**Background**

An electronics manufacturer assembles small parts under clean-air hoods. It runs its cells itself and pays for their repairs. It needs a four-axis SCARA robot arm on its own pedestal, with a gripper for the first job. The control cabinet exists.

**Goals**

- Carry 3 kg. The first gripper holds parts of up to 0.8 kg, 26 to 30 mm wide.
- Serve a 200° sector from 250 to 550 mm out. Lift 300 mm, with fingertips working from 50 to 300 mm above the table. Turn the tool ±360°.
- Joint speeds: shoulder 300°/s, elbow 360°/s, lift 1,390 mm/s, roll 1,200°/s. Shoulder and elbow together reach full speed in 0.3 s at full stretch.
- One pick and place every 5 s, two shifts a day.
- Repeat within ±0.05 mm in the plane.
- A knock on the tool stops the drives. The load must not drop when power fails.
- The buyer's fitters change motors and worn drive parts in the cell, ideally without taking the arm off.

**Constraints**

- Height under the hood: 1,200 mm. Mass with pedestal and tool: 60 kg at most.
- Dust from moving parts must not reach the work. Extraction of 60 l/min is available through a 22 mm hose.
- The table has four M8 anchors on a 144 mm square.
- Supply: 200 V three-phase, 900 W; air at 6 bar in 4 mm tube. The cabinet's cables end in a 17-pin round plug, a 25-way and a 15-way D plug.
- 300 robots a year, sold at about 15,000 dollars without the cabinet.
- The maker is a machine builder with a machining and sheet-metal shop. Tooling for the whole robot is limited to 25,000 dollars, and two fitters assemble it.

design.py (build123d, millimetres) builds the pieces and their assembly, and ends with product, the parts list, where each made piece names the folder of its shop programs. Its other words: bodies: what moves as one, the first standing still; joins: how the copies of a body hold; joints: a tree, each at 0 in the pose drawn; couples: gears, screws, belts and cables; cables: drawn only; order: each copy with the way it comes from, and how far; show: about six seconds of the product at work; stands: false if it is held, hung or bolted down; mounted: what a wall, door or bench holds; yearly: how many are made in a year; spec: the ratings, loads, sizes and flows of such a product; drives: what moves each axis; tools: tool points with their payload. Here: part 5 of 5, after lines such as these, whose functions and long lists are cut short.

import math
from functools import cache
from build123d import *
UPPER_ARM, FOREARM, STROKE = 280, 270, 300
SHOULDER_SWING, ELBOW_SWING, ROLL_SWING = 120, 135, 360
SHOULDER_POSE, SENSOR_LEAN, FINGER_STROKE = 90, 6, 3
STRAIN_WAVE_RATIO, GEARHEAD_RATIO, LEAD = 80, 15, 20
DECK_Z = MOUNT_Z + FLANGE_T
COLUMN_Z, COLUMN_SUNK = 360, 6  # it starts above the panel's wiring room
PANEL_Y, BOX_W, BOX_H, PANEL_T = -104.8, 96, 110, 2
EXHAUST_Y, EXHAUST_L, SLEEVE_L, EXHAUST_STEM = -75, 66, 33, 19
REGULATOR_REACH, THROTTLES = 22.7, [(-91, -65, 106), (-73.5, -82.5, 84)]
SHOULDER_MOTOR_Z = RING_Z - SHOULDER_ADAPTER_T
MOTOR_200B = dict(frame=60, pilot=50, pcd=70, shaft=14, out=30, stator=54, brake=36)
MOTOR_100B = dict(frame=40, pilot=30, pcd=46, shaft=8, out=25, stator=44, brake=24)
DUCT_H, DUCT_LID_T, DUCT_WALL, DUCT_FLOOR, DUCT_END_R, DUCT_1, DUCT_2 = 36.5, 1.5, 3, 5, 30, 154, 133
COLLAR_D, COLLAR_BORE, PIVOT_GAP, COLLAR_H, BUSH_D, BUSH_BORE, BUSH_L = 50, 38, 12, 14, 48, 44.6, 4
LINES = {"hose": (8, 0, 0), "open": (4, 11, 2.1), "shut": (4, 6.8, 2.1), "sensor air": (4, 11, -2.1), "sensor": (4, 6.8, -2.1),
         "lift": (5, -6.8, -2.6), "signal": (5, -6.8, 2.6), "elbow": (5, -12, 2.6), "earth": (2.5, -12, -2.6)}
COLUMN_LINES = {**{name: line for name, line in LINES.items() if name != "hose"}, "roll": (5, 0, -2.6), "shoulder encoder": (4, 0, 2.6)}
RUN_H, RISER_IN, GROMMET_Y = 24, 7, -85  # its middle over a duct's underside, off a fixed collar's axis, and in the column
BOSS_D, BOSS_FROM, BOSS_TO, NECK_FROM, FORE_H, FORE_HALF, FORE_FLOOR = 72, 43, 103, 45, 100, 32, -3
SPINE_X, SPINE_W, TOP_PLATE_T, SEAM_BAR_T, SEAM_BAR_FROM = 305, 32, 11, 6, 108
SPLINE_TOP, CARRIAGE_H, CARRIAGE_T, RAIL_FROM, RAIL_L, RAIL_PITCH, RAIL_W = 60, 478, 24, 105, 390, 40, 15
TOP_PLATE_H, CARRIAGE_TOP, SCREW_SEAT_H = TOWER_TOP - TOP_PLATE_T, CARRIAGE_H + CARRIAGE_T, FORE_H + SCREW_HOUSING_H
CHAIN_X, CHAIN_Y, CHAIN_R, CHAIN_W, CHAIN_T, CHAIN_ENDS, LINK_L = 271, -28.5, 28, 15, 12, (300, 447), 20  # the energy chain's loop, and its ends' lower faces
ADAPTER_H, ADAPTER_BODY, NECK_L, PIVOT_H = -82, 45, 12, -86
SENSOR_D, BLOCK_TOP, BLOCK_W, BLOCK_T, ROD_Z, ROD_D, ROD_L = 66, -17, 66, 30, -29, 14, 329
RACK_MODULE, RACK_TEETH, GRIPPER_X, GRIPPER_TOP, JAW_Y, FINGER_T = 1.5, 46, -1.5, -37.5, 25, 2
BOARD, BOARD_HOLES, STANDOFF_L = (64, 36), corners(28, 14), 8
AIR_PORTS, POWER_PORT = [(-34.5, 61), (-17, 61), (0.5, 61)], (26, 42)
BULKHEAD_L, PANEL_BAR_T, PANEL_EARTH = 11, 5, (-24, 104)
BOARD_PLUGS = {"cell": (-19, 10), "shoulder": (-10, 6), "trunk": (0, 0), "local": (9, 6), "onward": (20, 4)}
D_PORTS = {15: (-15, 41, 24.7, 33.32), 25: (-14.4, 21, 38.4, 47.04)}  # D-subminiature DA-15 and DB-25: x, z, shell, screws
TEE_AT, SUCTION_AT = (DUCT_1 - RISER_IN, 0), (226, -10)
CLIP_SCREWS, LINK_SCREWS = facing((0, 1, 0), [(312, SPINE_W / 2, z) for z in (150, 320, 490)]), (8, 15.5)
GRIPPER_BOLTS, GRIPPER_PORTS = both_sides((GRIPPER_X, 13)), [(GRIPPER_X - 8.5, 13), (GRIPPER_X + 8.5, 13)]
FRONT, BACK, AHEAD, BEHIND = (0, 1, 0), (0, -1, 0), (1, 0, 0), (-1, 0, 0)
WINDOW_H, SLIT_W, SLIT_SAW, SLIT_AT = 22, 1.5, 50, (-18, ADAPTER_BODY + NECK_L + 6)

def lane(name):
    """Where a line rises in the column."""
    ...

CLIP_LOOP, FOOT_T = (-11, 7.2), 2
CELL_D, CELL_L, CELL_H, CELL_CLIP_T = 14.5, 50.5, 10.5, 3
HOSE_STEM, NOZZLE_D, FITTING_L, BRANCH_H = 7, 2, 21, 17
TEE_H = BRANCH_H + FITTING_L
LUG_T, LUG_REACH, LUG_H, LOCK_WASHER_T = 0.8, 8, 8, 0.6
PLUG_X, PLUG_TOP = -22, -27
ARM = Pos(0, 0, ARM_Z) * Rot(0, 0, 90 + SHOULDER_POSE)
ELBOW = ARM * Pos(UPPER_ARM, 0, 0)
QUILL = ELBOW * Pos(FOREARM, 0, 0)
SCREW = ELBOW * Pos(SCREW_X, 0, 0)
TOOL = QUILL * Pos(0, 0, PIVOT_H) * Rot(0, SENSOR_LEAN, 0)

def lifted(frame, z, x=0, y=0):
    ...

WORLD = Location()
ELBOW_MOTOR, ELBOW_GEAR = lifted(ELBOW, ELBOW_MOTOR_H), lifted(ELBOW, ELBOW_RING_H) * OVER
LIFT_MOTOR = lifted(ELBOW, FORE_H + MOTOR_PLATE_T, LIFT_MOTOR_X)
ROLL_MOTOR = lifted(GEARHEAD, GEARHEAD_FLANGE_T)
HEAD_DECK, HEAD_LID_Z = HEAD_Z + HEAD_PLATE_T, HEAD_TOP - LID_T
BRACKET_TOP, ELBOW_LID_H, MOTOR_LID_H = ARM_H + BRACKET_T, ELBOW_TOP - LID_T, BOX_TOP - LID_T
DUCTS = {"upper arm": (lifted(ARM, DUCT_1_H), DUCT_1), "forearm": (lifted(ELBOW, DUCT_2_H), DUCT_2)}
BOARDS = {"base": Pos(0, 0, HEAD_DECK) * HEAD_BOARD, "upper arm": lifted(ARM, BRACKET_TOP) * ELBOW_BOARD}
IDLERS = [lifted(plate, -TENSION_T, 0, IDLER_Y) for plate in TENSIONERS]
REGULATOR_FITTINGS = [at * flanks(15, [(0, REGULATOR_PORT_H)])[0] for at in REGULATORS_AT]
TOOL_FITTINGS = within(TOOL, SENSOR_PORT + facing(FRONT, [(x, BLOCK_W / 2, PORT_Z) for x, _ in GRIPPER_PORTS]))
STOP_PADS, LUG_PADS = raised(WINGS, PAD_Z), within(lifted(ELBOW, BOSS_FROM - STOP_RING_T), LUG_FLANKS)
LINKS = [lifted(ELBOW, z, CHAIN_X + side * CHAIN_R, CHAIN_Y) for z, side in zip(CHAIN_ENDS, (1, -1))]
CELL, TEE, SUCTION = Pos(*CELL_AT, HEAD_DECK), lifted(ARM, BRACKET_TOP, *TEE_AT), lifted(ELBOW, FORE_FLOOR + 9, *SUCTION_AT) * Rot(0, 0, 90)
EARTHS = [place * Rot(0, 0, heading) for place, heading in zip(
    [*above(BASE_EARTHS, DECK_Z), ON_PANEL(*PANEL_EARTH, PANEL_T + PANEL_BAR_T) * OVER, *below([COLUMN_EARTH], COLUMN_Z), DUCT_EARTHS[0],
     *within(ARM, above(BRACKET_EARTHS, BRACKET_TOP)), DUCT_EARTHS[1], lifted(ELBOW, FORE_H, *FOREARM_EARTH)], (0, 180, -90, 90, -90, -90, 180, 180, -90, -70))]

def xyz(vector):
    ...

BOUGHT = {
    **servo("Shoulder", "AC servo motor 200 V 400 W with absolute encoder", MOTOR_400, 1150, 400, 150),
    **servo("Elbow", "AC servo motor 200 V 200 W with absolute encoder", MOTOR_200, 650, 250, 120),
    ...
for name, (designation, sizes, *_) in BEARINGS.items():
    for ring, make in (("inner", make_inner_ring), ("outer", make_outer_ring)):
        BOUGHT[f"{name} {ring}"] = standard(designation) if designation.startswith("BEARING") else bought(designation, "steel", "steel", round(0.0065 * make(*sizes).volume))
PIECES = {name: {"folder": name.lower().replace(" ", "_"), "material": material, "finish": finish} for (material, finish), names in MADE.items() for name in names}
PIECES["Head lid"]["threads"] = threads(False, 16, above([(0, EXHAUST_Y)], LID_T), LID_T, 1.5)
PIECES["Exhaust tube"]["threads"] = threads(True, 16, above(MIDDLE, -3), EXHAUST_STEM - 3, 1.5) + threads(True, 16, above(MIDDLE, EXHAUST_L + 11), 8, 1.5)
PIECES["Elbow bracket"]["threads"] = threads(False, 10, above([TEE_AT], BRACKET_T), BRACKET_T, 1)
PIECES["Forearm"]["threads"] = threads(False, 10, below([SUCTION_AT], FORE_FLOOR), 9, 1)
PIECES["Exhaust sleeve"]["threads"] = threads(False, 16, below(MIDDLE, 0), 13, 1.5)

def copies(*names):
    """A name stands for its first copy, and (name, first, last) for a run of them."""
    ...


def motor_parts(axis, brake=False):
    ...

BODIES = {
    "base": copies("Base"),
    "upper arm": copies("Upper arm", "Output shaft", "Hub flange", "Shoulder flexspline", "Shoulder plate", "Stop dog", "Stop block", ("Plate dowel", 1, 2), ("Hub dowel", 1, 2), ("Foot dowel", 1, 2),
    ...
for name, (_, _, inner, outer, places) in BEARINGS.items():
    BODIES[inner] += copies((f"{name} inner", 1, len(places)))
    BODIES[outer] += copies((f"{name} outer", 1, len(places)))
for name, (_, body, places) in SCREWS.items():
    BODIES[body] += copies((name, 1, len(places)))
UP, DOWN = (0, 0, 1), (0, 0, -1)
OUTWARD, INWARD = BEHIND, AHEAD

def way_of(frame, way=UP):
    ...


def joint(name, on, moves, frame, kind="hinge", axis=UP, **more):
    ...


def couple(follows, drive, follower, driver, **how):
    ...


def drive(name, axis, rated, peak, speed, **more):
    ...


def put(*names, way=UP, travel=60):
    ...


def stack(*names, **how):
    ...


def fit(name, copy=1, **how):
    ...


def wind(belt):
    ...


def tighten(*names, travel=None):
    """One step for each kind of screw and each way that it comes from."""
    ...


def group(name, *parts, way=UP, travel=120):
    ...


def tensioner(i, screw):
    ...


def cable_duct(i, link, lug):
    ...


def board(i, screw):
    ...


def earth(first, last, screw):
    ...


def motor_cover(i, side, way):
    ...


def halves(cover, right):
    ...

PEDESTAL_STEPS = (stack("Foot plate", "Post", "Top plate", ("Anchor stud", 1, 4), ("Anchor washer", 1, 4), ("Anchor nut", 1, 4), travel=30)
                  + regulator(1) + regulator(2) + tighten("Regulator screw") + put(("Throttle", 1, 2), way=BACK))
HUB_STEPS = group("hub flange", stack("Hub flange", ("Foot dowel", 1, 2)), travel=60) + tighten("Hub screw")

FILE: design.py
SHOULDER_STEPS = group(
    "shoulder drive", put("Gear housing"),
    group("shoulder output", put("Output shaft"), fit("Shoulder bearing"), put("Shoulder flexspline", way=DOWN), tighten("Shoulder cup screw")),
    group("shoulder ring", put("Shoulder circular spline"), put(("Shoulder O-ring", 2)), put("Shoulder O-ring", way=DOWN), way=DOWN),
    group("shoulder motor", stack("Shoulder adapter", "Motor seal"), put(*motor_parts("Shoulder"), way=DOWN), tighten("Shoulder motor screw"),
          stack("Shoulder wave generator", "Shaft washer"), tighten("Shoulder shaft screw"), way=DOWN),
    tighten("Shoulder ring screw"), travel=170) + stack("Clamp ring", "Shoulder seal") + tighten("Clamp screw") + put(("Hub dowel", 1, 2)) + HUB_STEPS
# The quill's housing and the ball nut float, and are tightened last, with the carriage run down to the foot of the stroke, where quill and screw are stiffest.
# What the rail leans, 0.25 at most, then bends 430 of free quill at the top, with 14 N
LIFT_STEPS = sum([
    put(("Lift dowel", 1, 2)), put(("Lift dowel", 3, 4), way=OUTWARD),
    group("ball screw", put("Ball screw", "Ball nut"), stack("Lift bumper", "Screw cap", way=DOWN, travel=100), fit("Thrust bearing", 2, way=DOWN), fit("Thrust bearing", 1, way=DOWN),
          stack(("Locknut M12", 2), "Screw housing", way=DOWN, travel=70), tighten("Screw cap screw"), put(("Screw flange", 2), way=DOWN), put("Screw key", way=OUTWARD),
          stack("Screw pulley", "Screw flange", ("Shaft washer", 4), way=DOWN), tighten("Screw end screw")),
    tighten("Screw housing screw"),
    group("slide", put("Spine"), put(("Lift dowel", 5)), put("Rail", "Guide block", way=INWARD), put(("Rail screw", 1, 8), way=INWARD),
          [{**put(("Rail screw", 9, 10), way=INWARD)[0], "aside": {"Guide block-1": [0, 0, -2 * RAIL_PITCH]}}],
          put("Chain end", way=INWARD), tighten("Fixed link screw"), put(("Line clip", 1, 3), way=BACK), tighten("Clip screw"), way=OUTWARD),
    tighten("Spine screw"),
    put("Carriage", travel=140), tighten("Carriage screw"), group("quill housing", put("Quill housing"), fit("Quill bearing", 2, way=DOWN), fit("Quill bearing", 1, way=DOWN)),
    put("Quill", way=DOWN, travel=600), stack("Quill spacer", "Locknut M17", "Line bush"), put("Carriage cap", travel=80), tighten("Carriage cap screw", "Ball nut screw"),
    put(("Chain end", 2), way=FRONT), tighten("Moving link screw"),
    group("tower plate", put("Tower plate"), put(("Lift bumper", 2), way=DOWN)), fit("Screw top bearing"), tighten("Tower plate screw"), put("Seam bar", way=INWARD), tighten("Seam bar screw"),
    group("lift motor", put("Motor plate"), put(*motor_parts("Lift", True)), tighten("Lift motor screw"), stack("Motor pulley", ("Shaft washer", 3), way=DOWN), tighten("Lift shaft screw")),
    wind("Lift belt"), group("stay", put("Lid stay"), put(("Stay nut", 1, 2), way=DOWN, travel=20)), tighten("Motor plate screw", "Stay screw")], [])
FOREARM_STEPS = group(
    "forearm", put("Forearm"), put("Suction fitting", travel=130), put("Lug dowel", way=DOWN),
    group("spigot", put("Elbow spigot"), fit("Elbow bearing"), put("Spigot cap"), tighten("Spigot cap screw"), way=DOWN),
    group("stop ring", put("Stop ring"), put("Spigot seal", way=DOWN), *(put(("Lug pad", i), way=way_of(pad, FRONT)) for i, pad in enumerate(LUG_PADS, 1)), way=DOWN), tighten("Stop ring screw"),
    group("spline", stack("Spline sleeve", "Spline nut", travel=80), fit("Spline bearing", 2, way=DOWN, travel=80), put("Spline key", way=OUTWARD),
          stack("Spline spacer", "Bearing spacer", way=DOWN, travel=80), fit("Spline bearing", 1, way=DOWN)),
    put("Bearing retainer"), tighten("Retainer screw"), stack("Pulley spacer", "Spline pulley", way=DOWN), tighten("Spline pulley screw"),
    LIFT_STEPS, earth(10, 10, "Forearm earth screw"), put(("Ledge spacer", 1, 2)),
    halves("Tower shell", BACK), tighten("Tower screw"), put("Tower cap"), tighten("Tower cap screw"), put("Motor lid"), tighten("Motor lid screw"),
    motor_cover(1, "right", BACK), motor_cover(2, "left", FRONT), tighten("Motor cover screw", "Ledge screw"))
RELAY_STEPS = group(
    "relay", put("Relay shaft"), group("relay cap", put("Relay cap"), fit("Relay bearing")), put("Relay spacer"), put(("Relay key", 2), way=OUTWARD),
    stack(("Relay pulley", 2), "Arm belt", ("Relay flange", 2), "Locknut M12"), fit("Relay top bearing"), way=DOWN) + tighten("Relay cap screw")
# The shoulder pulley enters the slack belt from below, through the open belt way, and the idler comes after it
PULLEY_STEPS = group(
    "shoulder plate", put("Shoulder plate"), group("shoulder pulley", put("Shoulder pulley"), fit("Pulley bearing", 1), fit("Pulley bearing", 2)), put(("Shaft washer", 5)), tighten("Post screw"),
    put("Pulley cap"), tighten("Pulley cap screw"), put("Coupling hub"), tighten("Pulley set screw"), put("Coupling disc"), way=DOWN) + tighten("Plate screw")
ARM_STEPS = group(
    "arm", put("Upper arm"), put("Stop block", "Bracket dowel"), tighten("Stop block screw"), FOREARM_STEPS, tighten("Spigot screw"), RELAY_STEPS,
    put(("Plate dowel", 1, 2), way=DOWN), PULLEY_STEPS, tensioner(1, "Arm tension screw"), put("Stop dog", way=DOWN), tighten("Dog screw")) + tighten("Foot screw")
ELBOW_STEPS = sum([
    put("Elbow hub"), group("elbow sleeve", put("Elbow sleeve"), fit("Hub bearing", way=DOWN), put("Elbow seal", way=DOWN)), stack("Sleeve O-ring", "Elbow bracket"),
    tighten("Bracket screw"),
    put("Elbow flexspline"), tighten("Elbow cup screw"), group("elbow ring", put("Elbow circular spline"), put("Elbow O-ring"), put(("Elbow O-ring", 2), way=DOWN)),
    put("Elbow adapter"), tighten("Elbow ring screw"),
    group("elbow motor", put(*motor_parts("Elbow")), stack("Elbow wave generator", ("Shaft washer", 2), way=DOWN), tighten("Elbow shaft screw")), tighten("Elbow motor screw"),
    earth(7, 8, "Bracket earth screw"), put("Hose tee"), board(2, "Elbow board screw"), put("Elbow lid"), tighten("Elbow lid screw"),
    halves("Elbow cover", BACK), tighten("Elbow cover screw"), put("Name plate", way=BACK), put(("Name plate", 2), way=FRONT)], [])

HEAD_STEPS = sum([
    earth(1, 3, "Earth screw"), put("Column dowel", way=BACK),
    group("column", put("Column"), *(put(("Stop pad", i), way=way_of(pad, AHEAD)) for i, pad in enumerate(STOP_PADS, 1)), earth(5, 5, "Column earth screw"), way=BACK), tighten("Column screw"),
    group("head", put("Head plate"), put("Gearhead case", "Gearhead input", "Gearhead output", travel=100), tighten("Gearhead screw"), put(*motor_parts("Roll", True)), tighten("Roll motor screw"),
          put(("Coupling hub", 2), way=DOWN), tighten("Gearhead set screw"), travel=140),
    tighten("Head screw"), put("Harness grommet", "Cell clip"), tighten("Cell clip screw"), put("Backup cell", way=FRONT), board(1, "Head board screw"),
    group("head lid", stack("Head lid", "Exhaust tube", "Exhaust sleeve"), put("Exhaust fitting", way=DOWN)), tighten("Head lid screw"),
    group("panel", put("Panel"), put("Panel bar", way=FRONT), put(("Air bulkhead", 1, 3), "Power connector", way=BACK), put(("Bulkhead nut", 1, 3), "Connector nut", "Tool connector", "Encoder connector", way=FRONT),
          put(("Connector screw", 1, 4), way=BACK), earth(4, 4, "Panel earth screw"), way=BACK), tighten("Panel foot screw")], [])
BELT_STEPS = sum([
    put("Belt cover", way=DOWN), tighten("Belt cover screw"), put("Relay flange", way=DOWN), put("Relay key", way=OUTWARD, travel=20), put("Tray", way=DOWN, travel=70),
    tighten("Tray screw", "Gauge hole screw"), wind("Forearm belt"), stack("Relay pulley", "Relay washer", way=DOWN), tighten("Relay end screw"),
    tensioner(2, "Forearm tension screw"), put("Tray lid", way=DOWN), tighten("Tray lid screw"), put("Screw eye", way=DOWN)], [])
COVER_STEPS = sum([
    put("Head cover left", travel=140), put("Head cover right", way=AHEAD, travel=90), tighten("Head cover screw"), cable_duct(1, "Arm", 6), cable_duct(2, "Forearm", 9),
    halves("Base cover", AHEAD), tighten("Base cover screw"), put("Panel box", way=BACK), tighten("Panel box screw")], [])
BOLTING_STEPS = [{"put": copies((name, first, first + 1)), "path": [[0, 0, 70], [0, out, 0]]} for name in ("Base washer", "Base bolt") for first, out in ((1, 90), (3, -90))]
TOOL_STEPS = group(
    "tool", put("Sensor stem", "Sensor body"), put("Tool adapter"), tighten("Adapter screw"), put("Gripper block", way=way_of(TOOL, DOWN)), tighten("Block screw"),
    put("Toothed rod", way=way_of(TOOL, BEHIND), travel=80), tighten("Rod set screw"), put("Sensor plug", way=BACK), put(("Port O-ring", 1, 2), way=way_of(TOOL, DOWN)),
    group("gripper", put("Gripper body", ("Gripper jaw", 1, 2)), halves("Finger", BACK), tighten("Right finger screw", "Left finger screw"),
          put(("Finger pad", 1, 2), way=way_of(TOOL, DOWN)), way=way_of(TOOL, DOWN)), tighten("Gripper screw"),
    *(put(("Air fitting", 3 + i), way=way_of(place)) for i, place in enumerate(TOOL_FITTINGS)), put(("Screw eye", 2), way=FRONT), way=DOWN) + tighten("Adapter clamp screw", "Adapter set screw")

# ---------------------------------------------------------------- harness
def leg(body, frame, *points, bend=None):
    return [(body, (frame * Pos(point)).position, bend) for point in points]


def cable(d, finish, *legs):
    """A line through the legs' corners, each rounded to its own bend or to a little over three diameters."""
    spots = sum(legs, [])
    ways = [(b[1] - a[1]).normalized() for a, b in zip(spots, spots[1:])]
    through = [(*spots[0][:2], ways[0])]
    for (body, here, bend), before, after in zip(spots[1:], ways, ways[1:]):
        reach = (bend or 3.1 * d) * math.tan(math.radians(before.get_angle(after)) / 2)
        through += [(body, here - before * reach, before), (body, here + after * reach, after)] if reach > 0.3 else [(body, here, after)]
    return {"d": d, "finish": finish, "through": [[body, xyz(point), xyz(way)] for body, point, way in [*through, (*spots[-1][:2], ways[-1])]]}


PLUG_H = STANDOFF_L + 7.6
LOOP_R, LOOP_Z, LOOP_TOP = 50, 672, HEAD_LID_Z - 4  # the slack loop in the head
U_X, U_TOP, FLOOR_RUN_H, ARCH_H = 215, ELBOW_LID_H - 4, 70, TOP_PLATE_H - 13  # the slack loop on the elbow, the run in the forearm, the arches in the tower


def from_panel(x, z, depth, name):
    """From the back of a connector, straight out and round into the column."""
    y, straight = PANEL_Y + depth, 4.3 * COLUMN_LINES[name][0]
    return leg("base", WORLD, (x, y, DECK_Z + z), (x, y + straight, DECK_Z + z), (*lane(name), DECK_Z + BOX_H - 6))


def plug(body, name, rise):
    return leg(body, BOARDS[body], (*BOARD_PLUGS[name], PLUG_H), (*BOARD_PLUGS[name], PLUG_H + rise))


def head_loop(name):
    """Round the roll motor and up on the shoulder axis: 420 or more free between the head's grommet and the arm duct's, to swing and twist in."""
    _, u, v = LINES[name]
    r, z = LOOP_R + v, LOOP_Z + u
    return leg("base", WORLD, (r, -LOOP_R - v / 2, z), (r, -u, z), (r, -u, LOOP_TOP + v), (v, -u, LOOP_TOP + v))


def over(body, name):
    """Along a link's duct, from its pivot's axis to its fixed collar."""
    (frame, length), (_, u, v) = DUCTS[body], LINES[name]
    return leg(body, frame, (-v, u, RUN_H + v), (length - RISER_IN + v, u, RUN_H + v))


def to_arm(name):
    return leg("base", WORLD, (*lane(name), LOOP_Z + LINES[name][1])) + head_loop(name) + over("upper arm", name) + under_collar("upper arm", name)


def under_collar(body, name):
    """Straight on through a fixed collar's grommet."""
    (frame, length), (_, u, v) = DUCTS[body], LINES[name]
    return leg(body, frame, (length - RISER_IN + v, u, -COLLAR_H - 3))


def past_tee(name):
    _, u, v = LINES[name]
    z = BRACKET_TOP + BRANCH_H + v
    return leg("upper arm", ARM, (TEE_AT[0] + v, u + math.copysign(5, u), z), (U_X - 26, u, z))


def elbow_loop(name):
    """Over the encoder and up on the elbow axis: 460 free between the two ducts' grommets, to twist in."""
    _, u, v = LINES[name]
    return leg("upper arm", ARM, (U_X - v, u, BRACKET_TOP + BRANCH_H + v), (U_X - v, u, U_TOP + v), (UPPER_ARM - v, u, U_TOP + v)) + over("forearm", name)


def past_encoder(name):
    _, u, v = LINES[name]
    x, z = DUCT_2 - RISER_IN + v, MOTOR_LID_H + 1 - 0.4 * v
    return leg("forearm", ELBOW, (x, u, z), (x - 28, u, z - 28))


def fitting_end(body, place, reach=14):
    return leg(body, place, (0, 0, 10 + reach), (0, 0, 10))


def chain_loop(inward=0, y=0):
    r, low = CHAIN_R - inward, CHAIN_ENDS[0] - 8 - CHAIN_R + inward
    return (leg("forearm", LINKS[0], (-inward, y, 0)) + leg("forearm", ELBOW, (CHAIN_X + r, CHAIN_Y + y, low), (CHAIN_X - r, CHAIN_Y + y, low), bend=r - 0.5)
            + leg("carriage", LINKS[1], (inward, y, 0)))


def to_tool(name):
    """From the column to the tool adapter's window: clipped up the spine, down through the energy chain, and down the quill, in which it twists."""
    _, u, v = LINES[name]
    w, window, z = u - 8.9, ADAPTER_H + WINDOW_H - v, FLOOR_RUN_H + v
    x, y = CLIP_SCREWS[0].position.X + CLIP_LOOP[0] - v, SPINE_W / 2 + CLIP_LOOP[1] + w
    arch = ARCH_H + 0.7 * (w - v)
    return (to_arm(name) + past_tee(name) + elbow_loop(name) + past_encoder(name)
            + leg("forearm", ELBOW, (98 + v, 15 + w, 165), (98 + v, 15 + w, z), (130, 19.5 + w, z), (226, 19.5 + w, z), (253 - v, y, z), (253 - v, y, 106), (x, y, 136),
                  (x, y, ARCH_H + w), (CHAIN_X + CHAIN_R - v, CHAIN_Y - w, ARCH_H + w))
            + chain_loop(v, -w) + leg("carriage", ELBOW, (CHAIN_X - CHAIN_R + v, CHAIN_Y - w, arch), (FOREARM + w, -v, arch))
            + leg("quill", QUILL, (w, -v, window), (w, 46, window)))


def air_line(port, name, fitting):
    return cable(4, "black rubber", from_panel(*AIR_PORTS[port], BULKHEAD_L, name), to_tool(name), fitting_end("tool", TOOL_FITTINGS[fitting], 16 if fitting else 20))


def onto_lug(body, i, height):
    return leg(body, EARTHS[i], (LUG_REACH, 0, height), (LUG_REACH, 0, LOCK_WASHER_T + LUG_H))


def off_lug(body, i, height):
    return onto_lug(body, i, height)[::-1]


def to_duct_lug(body, i):
    frame, length = DUCTS[body]
    _, u, v = LINES["earth"]
    return leg(body, frame, (length / 4, u, RUN_H + v)) + onto_lug(body, i, RUN_H + v - DUCT_FLOOR)


def brake_lead(body, frame, motor):
    x, top = -motor["frame"] / 2, motor["stator"]
    return cable(2, "yellow plastic", leg(body, frame, (x - 6, -4, top - 6), (x - 7.5, -4, top + 12), (x, -4, top + 12)))


def behind_power(dx, dz, straight):
    x, z = POWER_X + dx, DECK_Z + POWER_Z + dz
    return leg("base", WORLD, (x, PANEL_Y + 15, z), (x, PANEL_Y + 15 + straight, z))


POWER_X, POWER_Z = POWER_PORT
POWER, SIGNAL, EARTH, HOSE = "orange plastic", "grey plastic", "green plastic", "blue plastic"
# Rails, all from the control cabinet; the lines that cross shoulder and elbow are robot cable for 360 degrees of twist a metre, and get 290 between their grommets.
# The sensor's cable alone also crosses the roll, which twists it in the quill: it is PUR torsion cable, 2 x 0.14 mm2, for 720 degrees a metre.
# The boards' onward leads are tied to the other lines next to a grommet, and the hose turns in its push-in fittings:
#   200 V three-phase from four servo amplifiers, on 12 pins of the round connector: shoulder 2.8 A (8.5 A peak), elbow and lift 1.6 A (4.9 A), roll 0.9 A (2.8 A);
#       one four-core cable of 0.5 mm2 to each motor, whose earth core goes to the base's third lug; the cabinet holds the fuses, and each amplifier trips on its motor's overload
#   earth, on 1 pin of the round connector: a wire of 1.5 mm2 to the base, on to the panel, the column, the arm's duct, the elbow bracket, the forearm's duct
#       and the forearm, each lug on a toothed washer under a screw of its own
#   24 V, 1 A from the two brake outputs, on 4 pins of the round connector: one more pair in the lift's and in the roll's power cable
#   5 V, 0.6 A and four serial pairs, on the 25-way connector, to the head's board: it feeds the shoulder and roll encoders, and the elbow's board for the other two;
#       each board takes the first pair for its local encoder and moves the next two up, so all leads are wired pin for pin
#   3.6 V from the cell in the head, through a resistor and a diode on the head's board: keeps the turn counts of all four encoders
#   24 V, 0.5 A for the tool, on the 15-way connector: the collision sensor's switch goes to the cabinet's stop input, which cuts the amplifiers,
#       shorts the motors' windings to brake them, and drops the brakes, as the cabinet's stop button does
#   air, 6 bar, on three bulkheads: gripper open, gripper shut, collision sensor; the regulators' loose outlets go there through the cell's valves, which are left out
#   extraction, 60 l/min, on the exhaust tube: nozzles draw 12 from the arm's belt and 7 from the tray, and the hose's open end 41 from the tower,
#       into which the rising quill pushes 26; the collar's grommet shuts the tower off from the ducts
CABLES = [
    cable(5, POWER, behind_power(-6, 0, 15), leg("base", WORLD, (2, -60, 312), (2, -38, 312))),
    cable(2.5, EARTH, behind_power(0, -7, 10), onto_lug("base", 0, 18)),
    cable(2.5, EARTH, behind_power(-5, -5, 9), onto_lug("base", 2, 18)),
    cable(2.5, EARTH, off_lug("base", 1, 20), leg("base", WORLD, (-26, -74, DECK_Z + 50)), onto_lug("base", 3, 22)),
    cable(2.5, EARTH, off_lug("base", 3, 19), onto_lug("base", 4, 19)[1:]),
    cable(2.5, EARTH, off_lug("base", 4, 26), leg("base", WORLD, (lane("earth")[0], -74, COLUMN_Z - 26), (*lane("earth"), COLUMN_Z - 6)), to_arm("earth")[:-2], to_duct_lug("upper arm", 5)),
    cable(2.5, EARTH, off_lug("upper arm", 5, 17), over("upper arm", "earth")[1:], leg("upper arm", ARM, (TEE_AT[0] - 2.6, -12, 200)), onto_lug("upper arm", 6, 30)),
    cable(2.5, EARTH, off_lug("upper arm", 7, 25), leg("upper arm", ARM, (U_X + 2.6, -12, 190)), elbow_loop("earth")[1:-1], to_duct_lug("forearm", 8)),
    cable(2.5, EARTH, off_lug("forearm", 8, 17), over("forearm", "earth")[1:], past_encoder("earth"), onto_lug("forearm", 9, 60)),
    cable(5, POWER, from_panel(POWER_X + 6, POWER_Z, 15, "roll"), leg("base", WORLD, (*lane("roll"), 655), (-40, -58, 657), (-40, 24.5, 660)), leg("base", ROLL_MOTOR, (-24.5, -9, 30))),
    cable(5, POWER, from_panel(POWER_X + 3, POWER_Z + 5, 15, "elbow"), to_arm("elbow"), past_tee("elbow"), elbow_loop("elbow")[:1], leg("upper arm", ELBOW_MOTOR, (-67.6, -12, 38), (-38, -4, 38))),
    cable(5, POWER, from_panel(POWER_X - 3, POWER_Z + 5, 15, "lift"), to_arm("lift"), past_tee("lift"), elbow_loop("lift"), past_encoder("lift"), leg("forearm", LIFT_MOTOR, (-58, -3, 40), (-38, -3, 40))),
    brake_lead("base", ROLL_MOTOR, MOTOR_100B),
    brake_lead("forearm", LIFT_MOTOR, MOTOR_200B),
    cable(5, SIGNAL, from_panel(-8, D_PORTS[25][1], 12, "signal"), leg("base", WORLD, (*lane("signal"), 688), (9.5, -71.5, 696)), plug("base", "trunk", 42)[::-1]),
    cable(4, SIGNAL, plug("base", "shoulder", 45), leg("base", WORLD, (-15, -72, 704), (*lane("shoulder encoder"), 700), (*lane("shoulder encoder"), 290), (0, -25, 290))),
    cable(4, SIGNAL, plug("base", "local", 58), leg("base", WORLD, (-30, -25, 706), (-30, 20.5, 706)), leg("base", ROLL_MOTOR, (-20.5, -7, 76))),
    cable(2, "red plastic", leg("base", CELL, (0, -CELL_L / 2, CELL_H), (0, -CELL_L / 2 - 9, CELL_H)), leg("base", WORLD, (30, -39, 655)), plug("base", "cell", 8)[::-1]),
    cable(5, SIGNAL, plug("base", "onward", 17.6), head_loop("signal"), over("upper arm", "signal"), leg("upper arm", ARM, (TEE_AT[0] + 2.6, -6.8, 212)), plug("upper arm", "trunk", 40)[::-1]),
    cable(4, SIGNAL, plug("upper arm", "local", 60), leg("upper arm", ELBOW_MOTOR, (-145, 29, 60), (-68, 29, 60), (-48, 3, 60), (-25, 3, 60))),
    cable(4, SIGNAL, plug("upper arm", "onward", 68), leg("upper arm", ARM, (128, -20, 209), (TEE_AT[0] + 2.6, -17, 209)), past_tee("signal"), elbow_loop("signal"), under_collar("forearm", "signal"), leg("forearm", LIFT_MOTOR, (-23, -4, 103))),
    air_line(0, "open", 1),
    air_line(1, "shut", 2),
    air_line(2, "sensor air", 0),
    cable(4, "black rubber", from_panel(-10, D_PORTS[15][1], 12, "sensor"), to_tool("sensor"), leg("tool", TOOL, (PLUG_X - 4, 44, -4), (PLUG_X - 1, BLOCK_W / 2 + 4, PLUG_TOP))),
    cable(CHAIN_T, "black plastic", chain_loop()),
    cable(8, HOSE, leg("base", WORLD, (0, EXHAUST_Y, HEAD_LID_Z - 25), (0, EXHAUST_Y, LOOP_Z)), head_loop("hose"), over("upper arm", "hose"), leg("upper arm", TEE, (0, 0, TEE_H))),
    cable(8, HOSE, leg("upper arm", TEE, (FITTING_L, 0, BRANCH_H)), elbow_loop("hose"), past_encoder("hose"), leg("forearm", ELBOW, (98, -14, 165), (98, -14, FLOOR_RUN_H), (*SUCTION_AT, FLOOR_RUN_H)), leg("forearm", SUCTION, (0, 0, TEE_H))),
    cable(3, "yellow plastic", leg("tool", TOOL, (28, 36, -11), (22, 48, -11), (-6, 48, -14), (PLUG_X + 2, BLOCK_W / 2 + 5, PLUG_TOP))),
    cable(4, "black rubber", fitting_end("base", REGULATOR_FITTINGS[0], 8)[::-1], leg("base", Pos(THROTTLES[0]), (0, 0, 18), (0, 0, -13))),
    cable(4, "black rubber", fitting_end("base", REGULATOR_FITTINGS[1], 12.5)[::-1], leg("base", Pos(THROTTLES[1]), (0, 0, -32))),
]

product = {
    "name": "Four-axis clean-room SCARA robot on a pedestal",
    "yearly": 300,
    "pieces": {**PIECES, **BOUGHT},
    "bodies": BODIES,
    "joins": [[*copies(a, b), how] for a, b, how in (
        ("Post", "Foot plate", "weld"), ("Post", "Top plate", "weld"), ("Ledge", "Motor cover right", "weld"), (("Ledge", 2), "Motor cover left", "weld"), ("Panel bar", "Panel", "weld"),
        *((("Window liner", i), "Arm duct" if i < 3 else "Forearm duct", "glue") for i in range(1, 5)),
        *((("Plate dowel", i), "Upper arm", "press") for i in (1, 2)), *((("Hub dowel", i), "Output shaft", "press") for i in (1, 2)),
        *((("Foot dowel", i), "Hub flange", "press") for i in (1, 2)),
        ("Stop pad", "Column", "glue"), (("Stop pad", 2), "Column", "glue"),
        ("Name plate", "Elbow cover right", "glue"), (("Name plate", 2), "Elbow cover left", "glue"), ("Lift bumper", "Screw cap", "glue"), (("Lift bumper", 2), "Tower plate", "glue"),
        ("Duct bush", "Head lid", "press"), (("Duct bush", 2), "Elbow lid", "press"), ("Bracket dowel", "Upper arm", "press"), ("Line bush", "Quill", "press"),
        ("Shoulder seal", "Clamp ring", "press"), ("Motor seal", "Shoulder adapter", "press"), ("Elbow seal", "Elbow sleeve", "press"), ("Spigot seal", "Stop ring", "press"),
        ("Hub bearing inner", "Elbow hub", "press"), ("Relay top bearing inner", "Relay shaft", "press"), ("Sensor plug", "Gripper block", "glue"), ("Tool adapter", "Quill", "clamp"),
        *((("Pulley bearing outer", i), "Shoulder pulley", "press") for i in (1, 2)),
        ("Stay nut", "Lid stay", "press"), (("Stay nut", 2), "Lid stay", "press"), ("Harness grommet", "Head plate", "press"), ("Backup cell", "Cell clip", "clamp"),
        *((("Collar grommet", i), ("Fixed collar", i), "press") for i in (1, 2)),
        ("Housing dowel", "Base", "press"), ("Column dowel", "Gear housing", "press"), ("Lug dowel", "Forearm", "press"),
        *((("Lift dowel", i), "Forearm" if i < 5 else "Spine", "press") for i in range(1, 6)), *((("Lug pad", i), "Stop ring", "glue") for i in (1, 2)),
        ("Finger pad", "Finger right", "glue"), (("Finger pad", 2), "Finger left", "glue"))],
    "joints": [
        joint("shoulder", "base", "upper arm", ARM, range=[-SHOULDER_SWING - SHOULDER_POSE, SHOULDER_SWING - SHOULDER_POSE]),
        joint("elbow", "upper arm", "forearm", lifted(ELBOW, BOSS_FROM), range=[-ELBOW_SWING, ELBOW_SWING]),
        joint("lift", "forearm", "carriage", lifted(QUILL, CARRIAGE_H), "slide", range=[-STROKE, 0]),
        joint("roll", "carriage", "quill", lifted(QUILL, CARRIAGE_H), range=[-ROLL_SWING, ROLL_SWING]),
        joint("sensor", "quill", "tool", TOOL, axis=FRONT, range=[-2 * SENSOR_LEAN, 0], holds_by=copies("Sensor stem", "Sensor body")),
        joint("right finger", "tool", "right jaw", lifted(TOOL, GRIPPER_TOP), "slide", BACK, range=[0, FINGER_STROKE]),
        joint("left finger", "tool", "left jaw", lifted(TOOL, GRIPPER_TOP), "slide", FRONT, range=[0, FINGER_STROKE]),
        joint("shoulder rotor", "base", "shoulder rotor", Pos(0, 0, SHOULDER_MOTOR_Z)),
        joint("elbow rotor", "upper arm", "elbow rotor", ELBOW_MOTOR),
        joint("screw", "forearm", "screw", lifted(SCREW, SCREW_SEAT_H)),
        joint("lift rotor", "forearm", "lift rotor", LIFT_MOTOR),
        joint("spline", "forearm", "spline", QUILL),
        joint("relay", "upper arm", "relay", ELBOW),
        joint("shoulder pulley", "upper arm", "shoulder pulley", ARM),
        joint("roll rotor", "base", "roll rotor", ROLL_MOTOR),
        joint("arm idler", "upper arm", "arm idler", IDLERS[0]),
        joint("forearm idler", "forearm", "forearm idler", IDLERS[1]),
    ],
    "couples": [
        couple("shoulder rotor", "shoulder", "Shoulder wave generator", "Shoulder flexspline", ratio=-STRAIN_WAVE_RATIO, unit=True),
        couple("elbow rotor", "elbow", "Elbow wave generator", "Elbow flexspline", ratio=-STRAIN_WAVE_RATIO, unit=True),
        couple("screw", "lift", "Ball screw", "Ball nut", ratio=-360 / LEAD, unit=True),
        couple("lift rotor", "screw", "Motor pulley", "Screw pulley", belt="Lift belt-1"),
        # The ball spline is no reducer: its nut turns the quill 1:1 and lets it slide
        couple("spline", "roll", "Spline nut", "Quill", ratio=1, unit=True),
        couple("relay", "spline", "Relay pulley", "Spline pulley", belt="Forearm belt-1"),
        couple("shoulder pulley", "relay", "Shoulder pulley", ("Relay pulley", 2), belt="Arm belt-1"),
        couple("roll rotor", "shoulder pulley", "Gearhead input", "Gearhead output", ratio=GEARHEAD_RATIO, unit=True),
    ],
    "drives": [
        drive("shoulder", "Shoulder", 63, 137, 300),
        drive("elbow", "Elbow", 34, 74, 360),
        drive("lift", "Lift", 165, 480, 1390, brake=True),
        # The amplifier limits the roll's peak to what the belts bear; its motor turns with the shoulder as well as with the elbow
        {**drive("roll", "Roll", 3.6, 7.2, 1200, brake=True), "with": "elbow"},
        # With the pads' friction of 0.8, the two fingers hold 93 N: a part of 1 kg, gripped over its centre, at full speed and with a margin of 2
        *({"joint": f"{side} finger", "by": copies("Gripper body", ("Gripper jaw", i)), "rated": 58, "peak": 68, "speed": 60} for i, side in ((1, "right"), (2, "left"))),
    ],
    # The payload is what the arm carries; a part over 1 kg needs other fingers than these
    "tools": [{"on": "Gripper block-1", "at": xyz(lifted(TOOL, BLOCK_TOP - BLOCK_T).position), "payload_kg": 3}],
    "cables": CABLES,
    "order": (PEDESTAL_STEPS + group("robot", stack("Base", "Housing dowel"), SHOULDER_STEPS, ARM_STEPS, ELBOW_STEPS, HEAD_STEPS, BELT_STEPS, COVER_STEPS)
              + BOLTING_STEPS + TOOL_STEPS),
    "show": [
        {"move": {"sensor": -SENSOR_LEAN, "shoulder": -25, "elbow": -70, "roll": 95}, "seconds": 1},
        {"move": {"lift": -280}, "seconds": 0.7},
        {"move": {"right finger": FINGER_STROKE, "left finger": FINGER_STROKE}, "seconds": 0.2},
        {"move": {"lift": 0}, "seconds": 0.7},
        {"move": {"shoulder": -170, "elbow": 75, "roll": -85}, "seconds": 1.4},
        {"move": {"lift": -240}, "seconds": 0.6},
        {"move": {"right finger": 0, "left finger": 0}, "seconds": 0.2},
        {"move": {"lift": 0}, "seconds": 0.6},
        {"move": {"shoulder": 0, "elbow": 0, "roll": 0}, "seconds": 1.2},
    ],
    "stands": False,
    "mounted": copies("Foot plate", ("Anchor stud", 1, 4)),
    "spec": {
        "grams": 50500,  # an estimate: robot 38 kg, pedestal 11 kg, tool 1.5 kg
        "volts": 200,
        "watts": 900,
        "flows": [{"of": "air", "bar": 6, "in": xyz((fitting * Pos(0, 0, 8)).position), "out": xyz(lifted(TOOL, GRIPPER_TOP - 2, *port).position), "bore": 2}
                  for fitting, port in zip(TOOL_FITTINGS[1:], GRIPPER_PORTS)],
    },
}
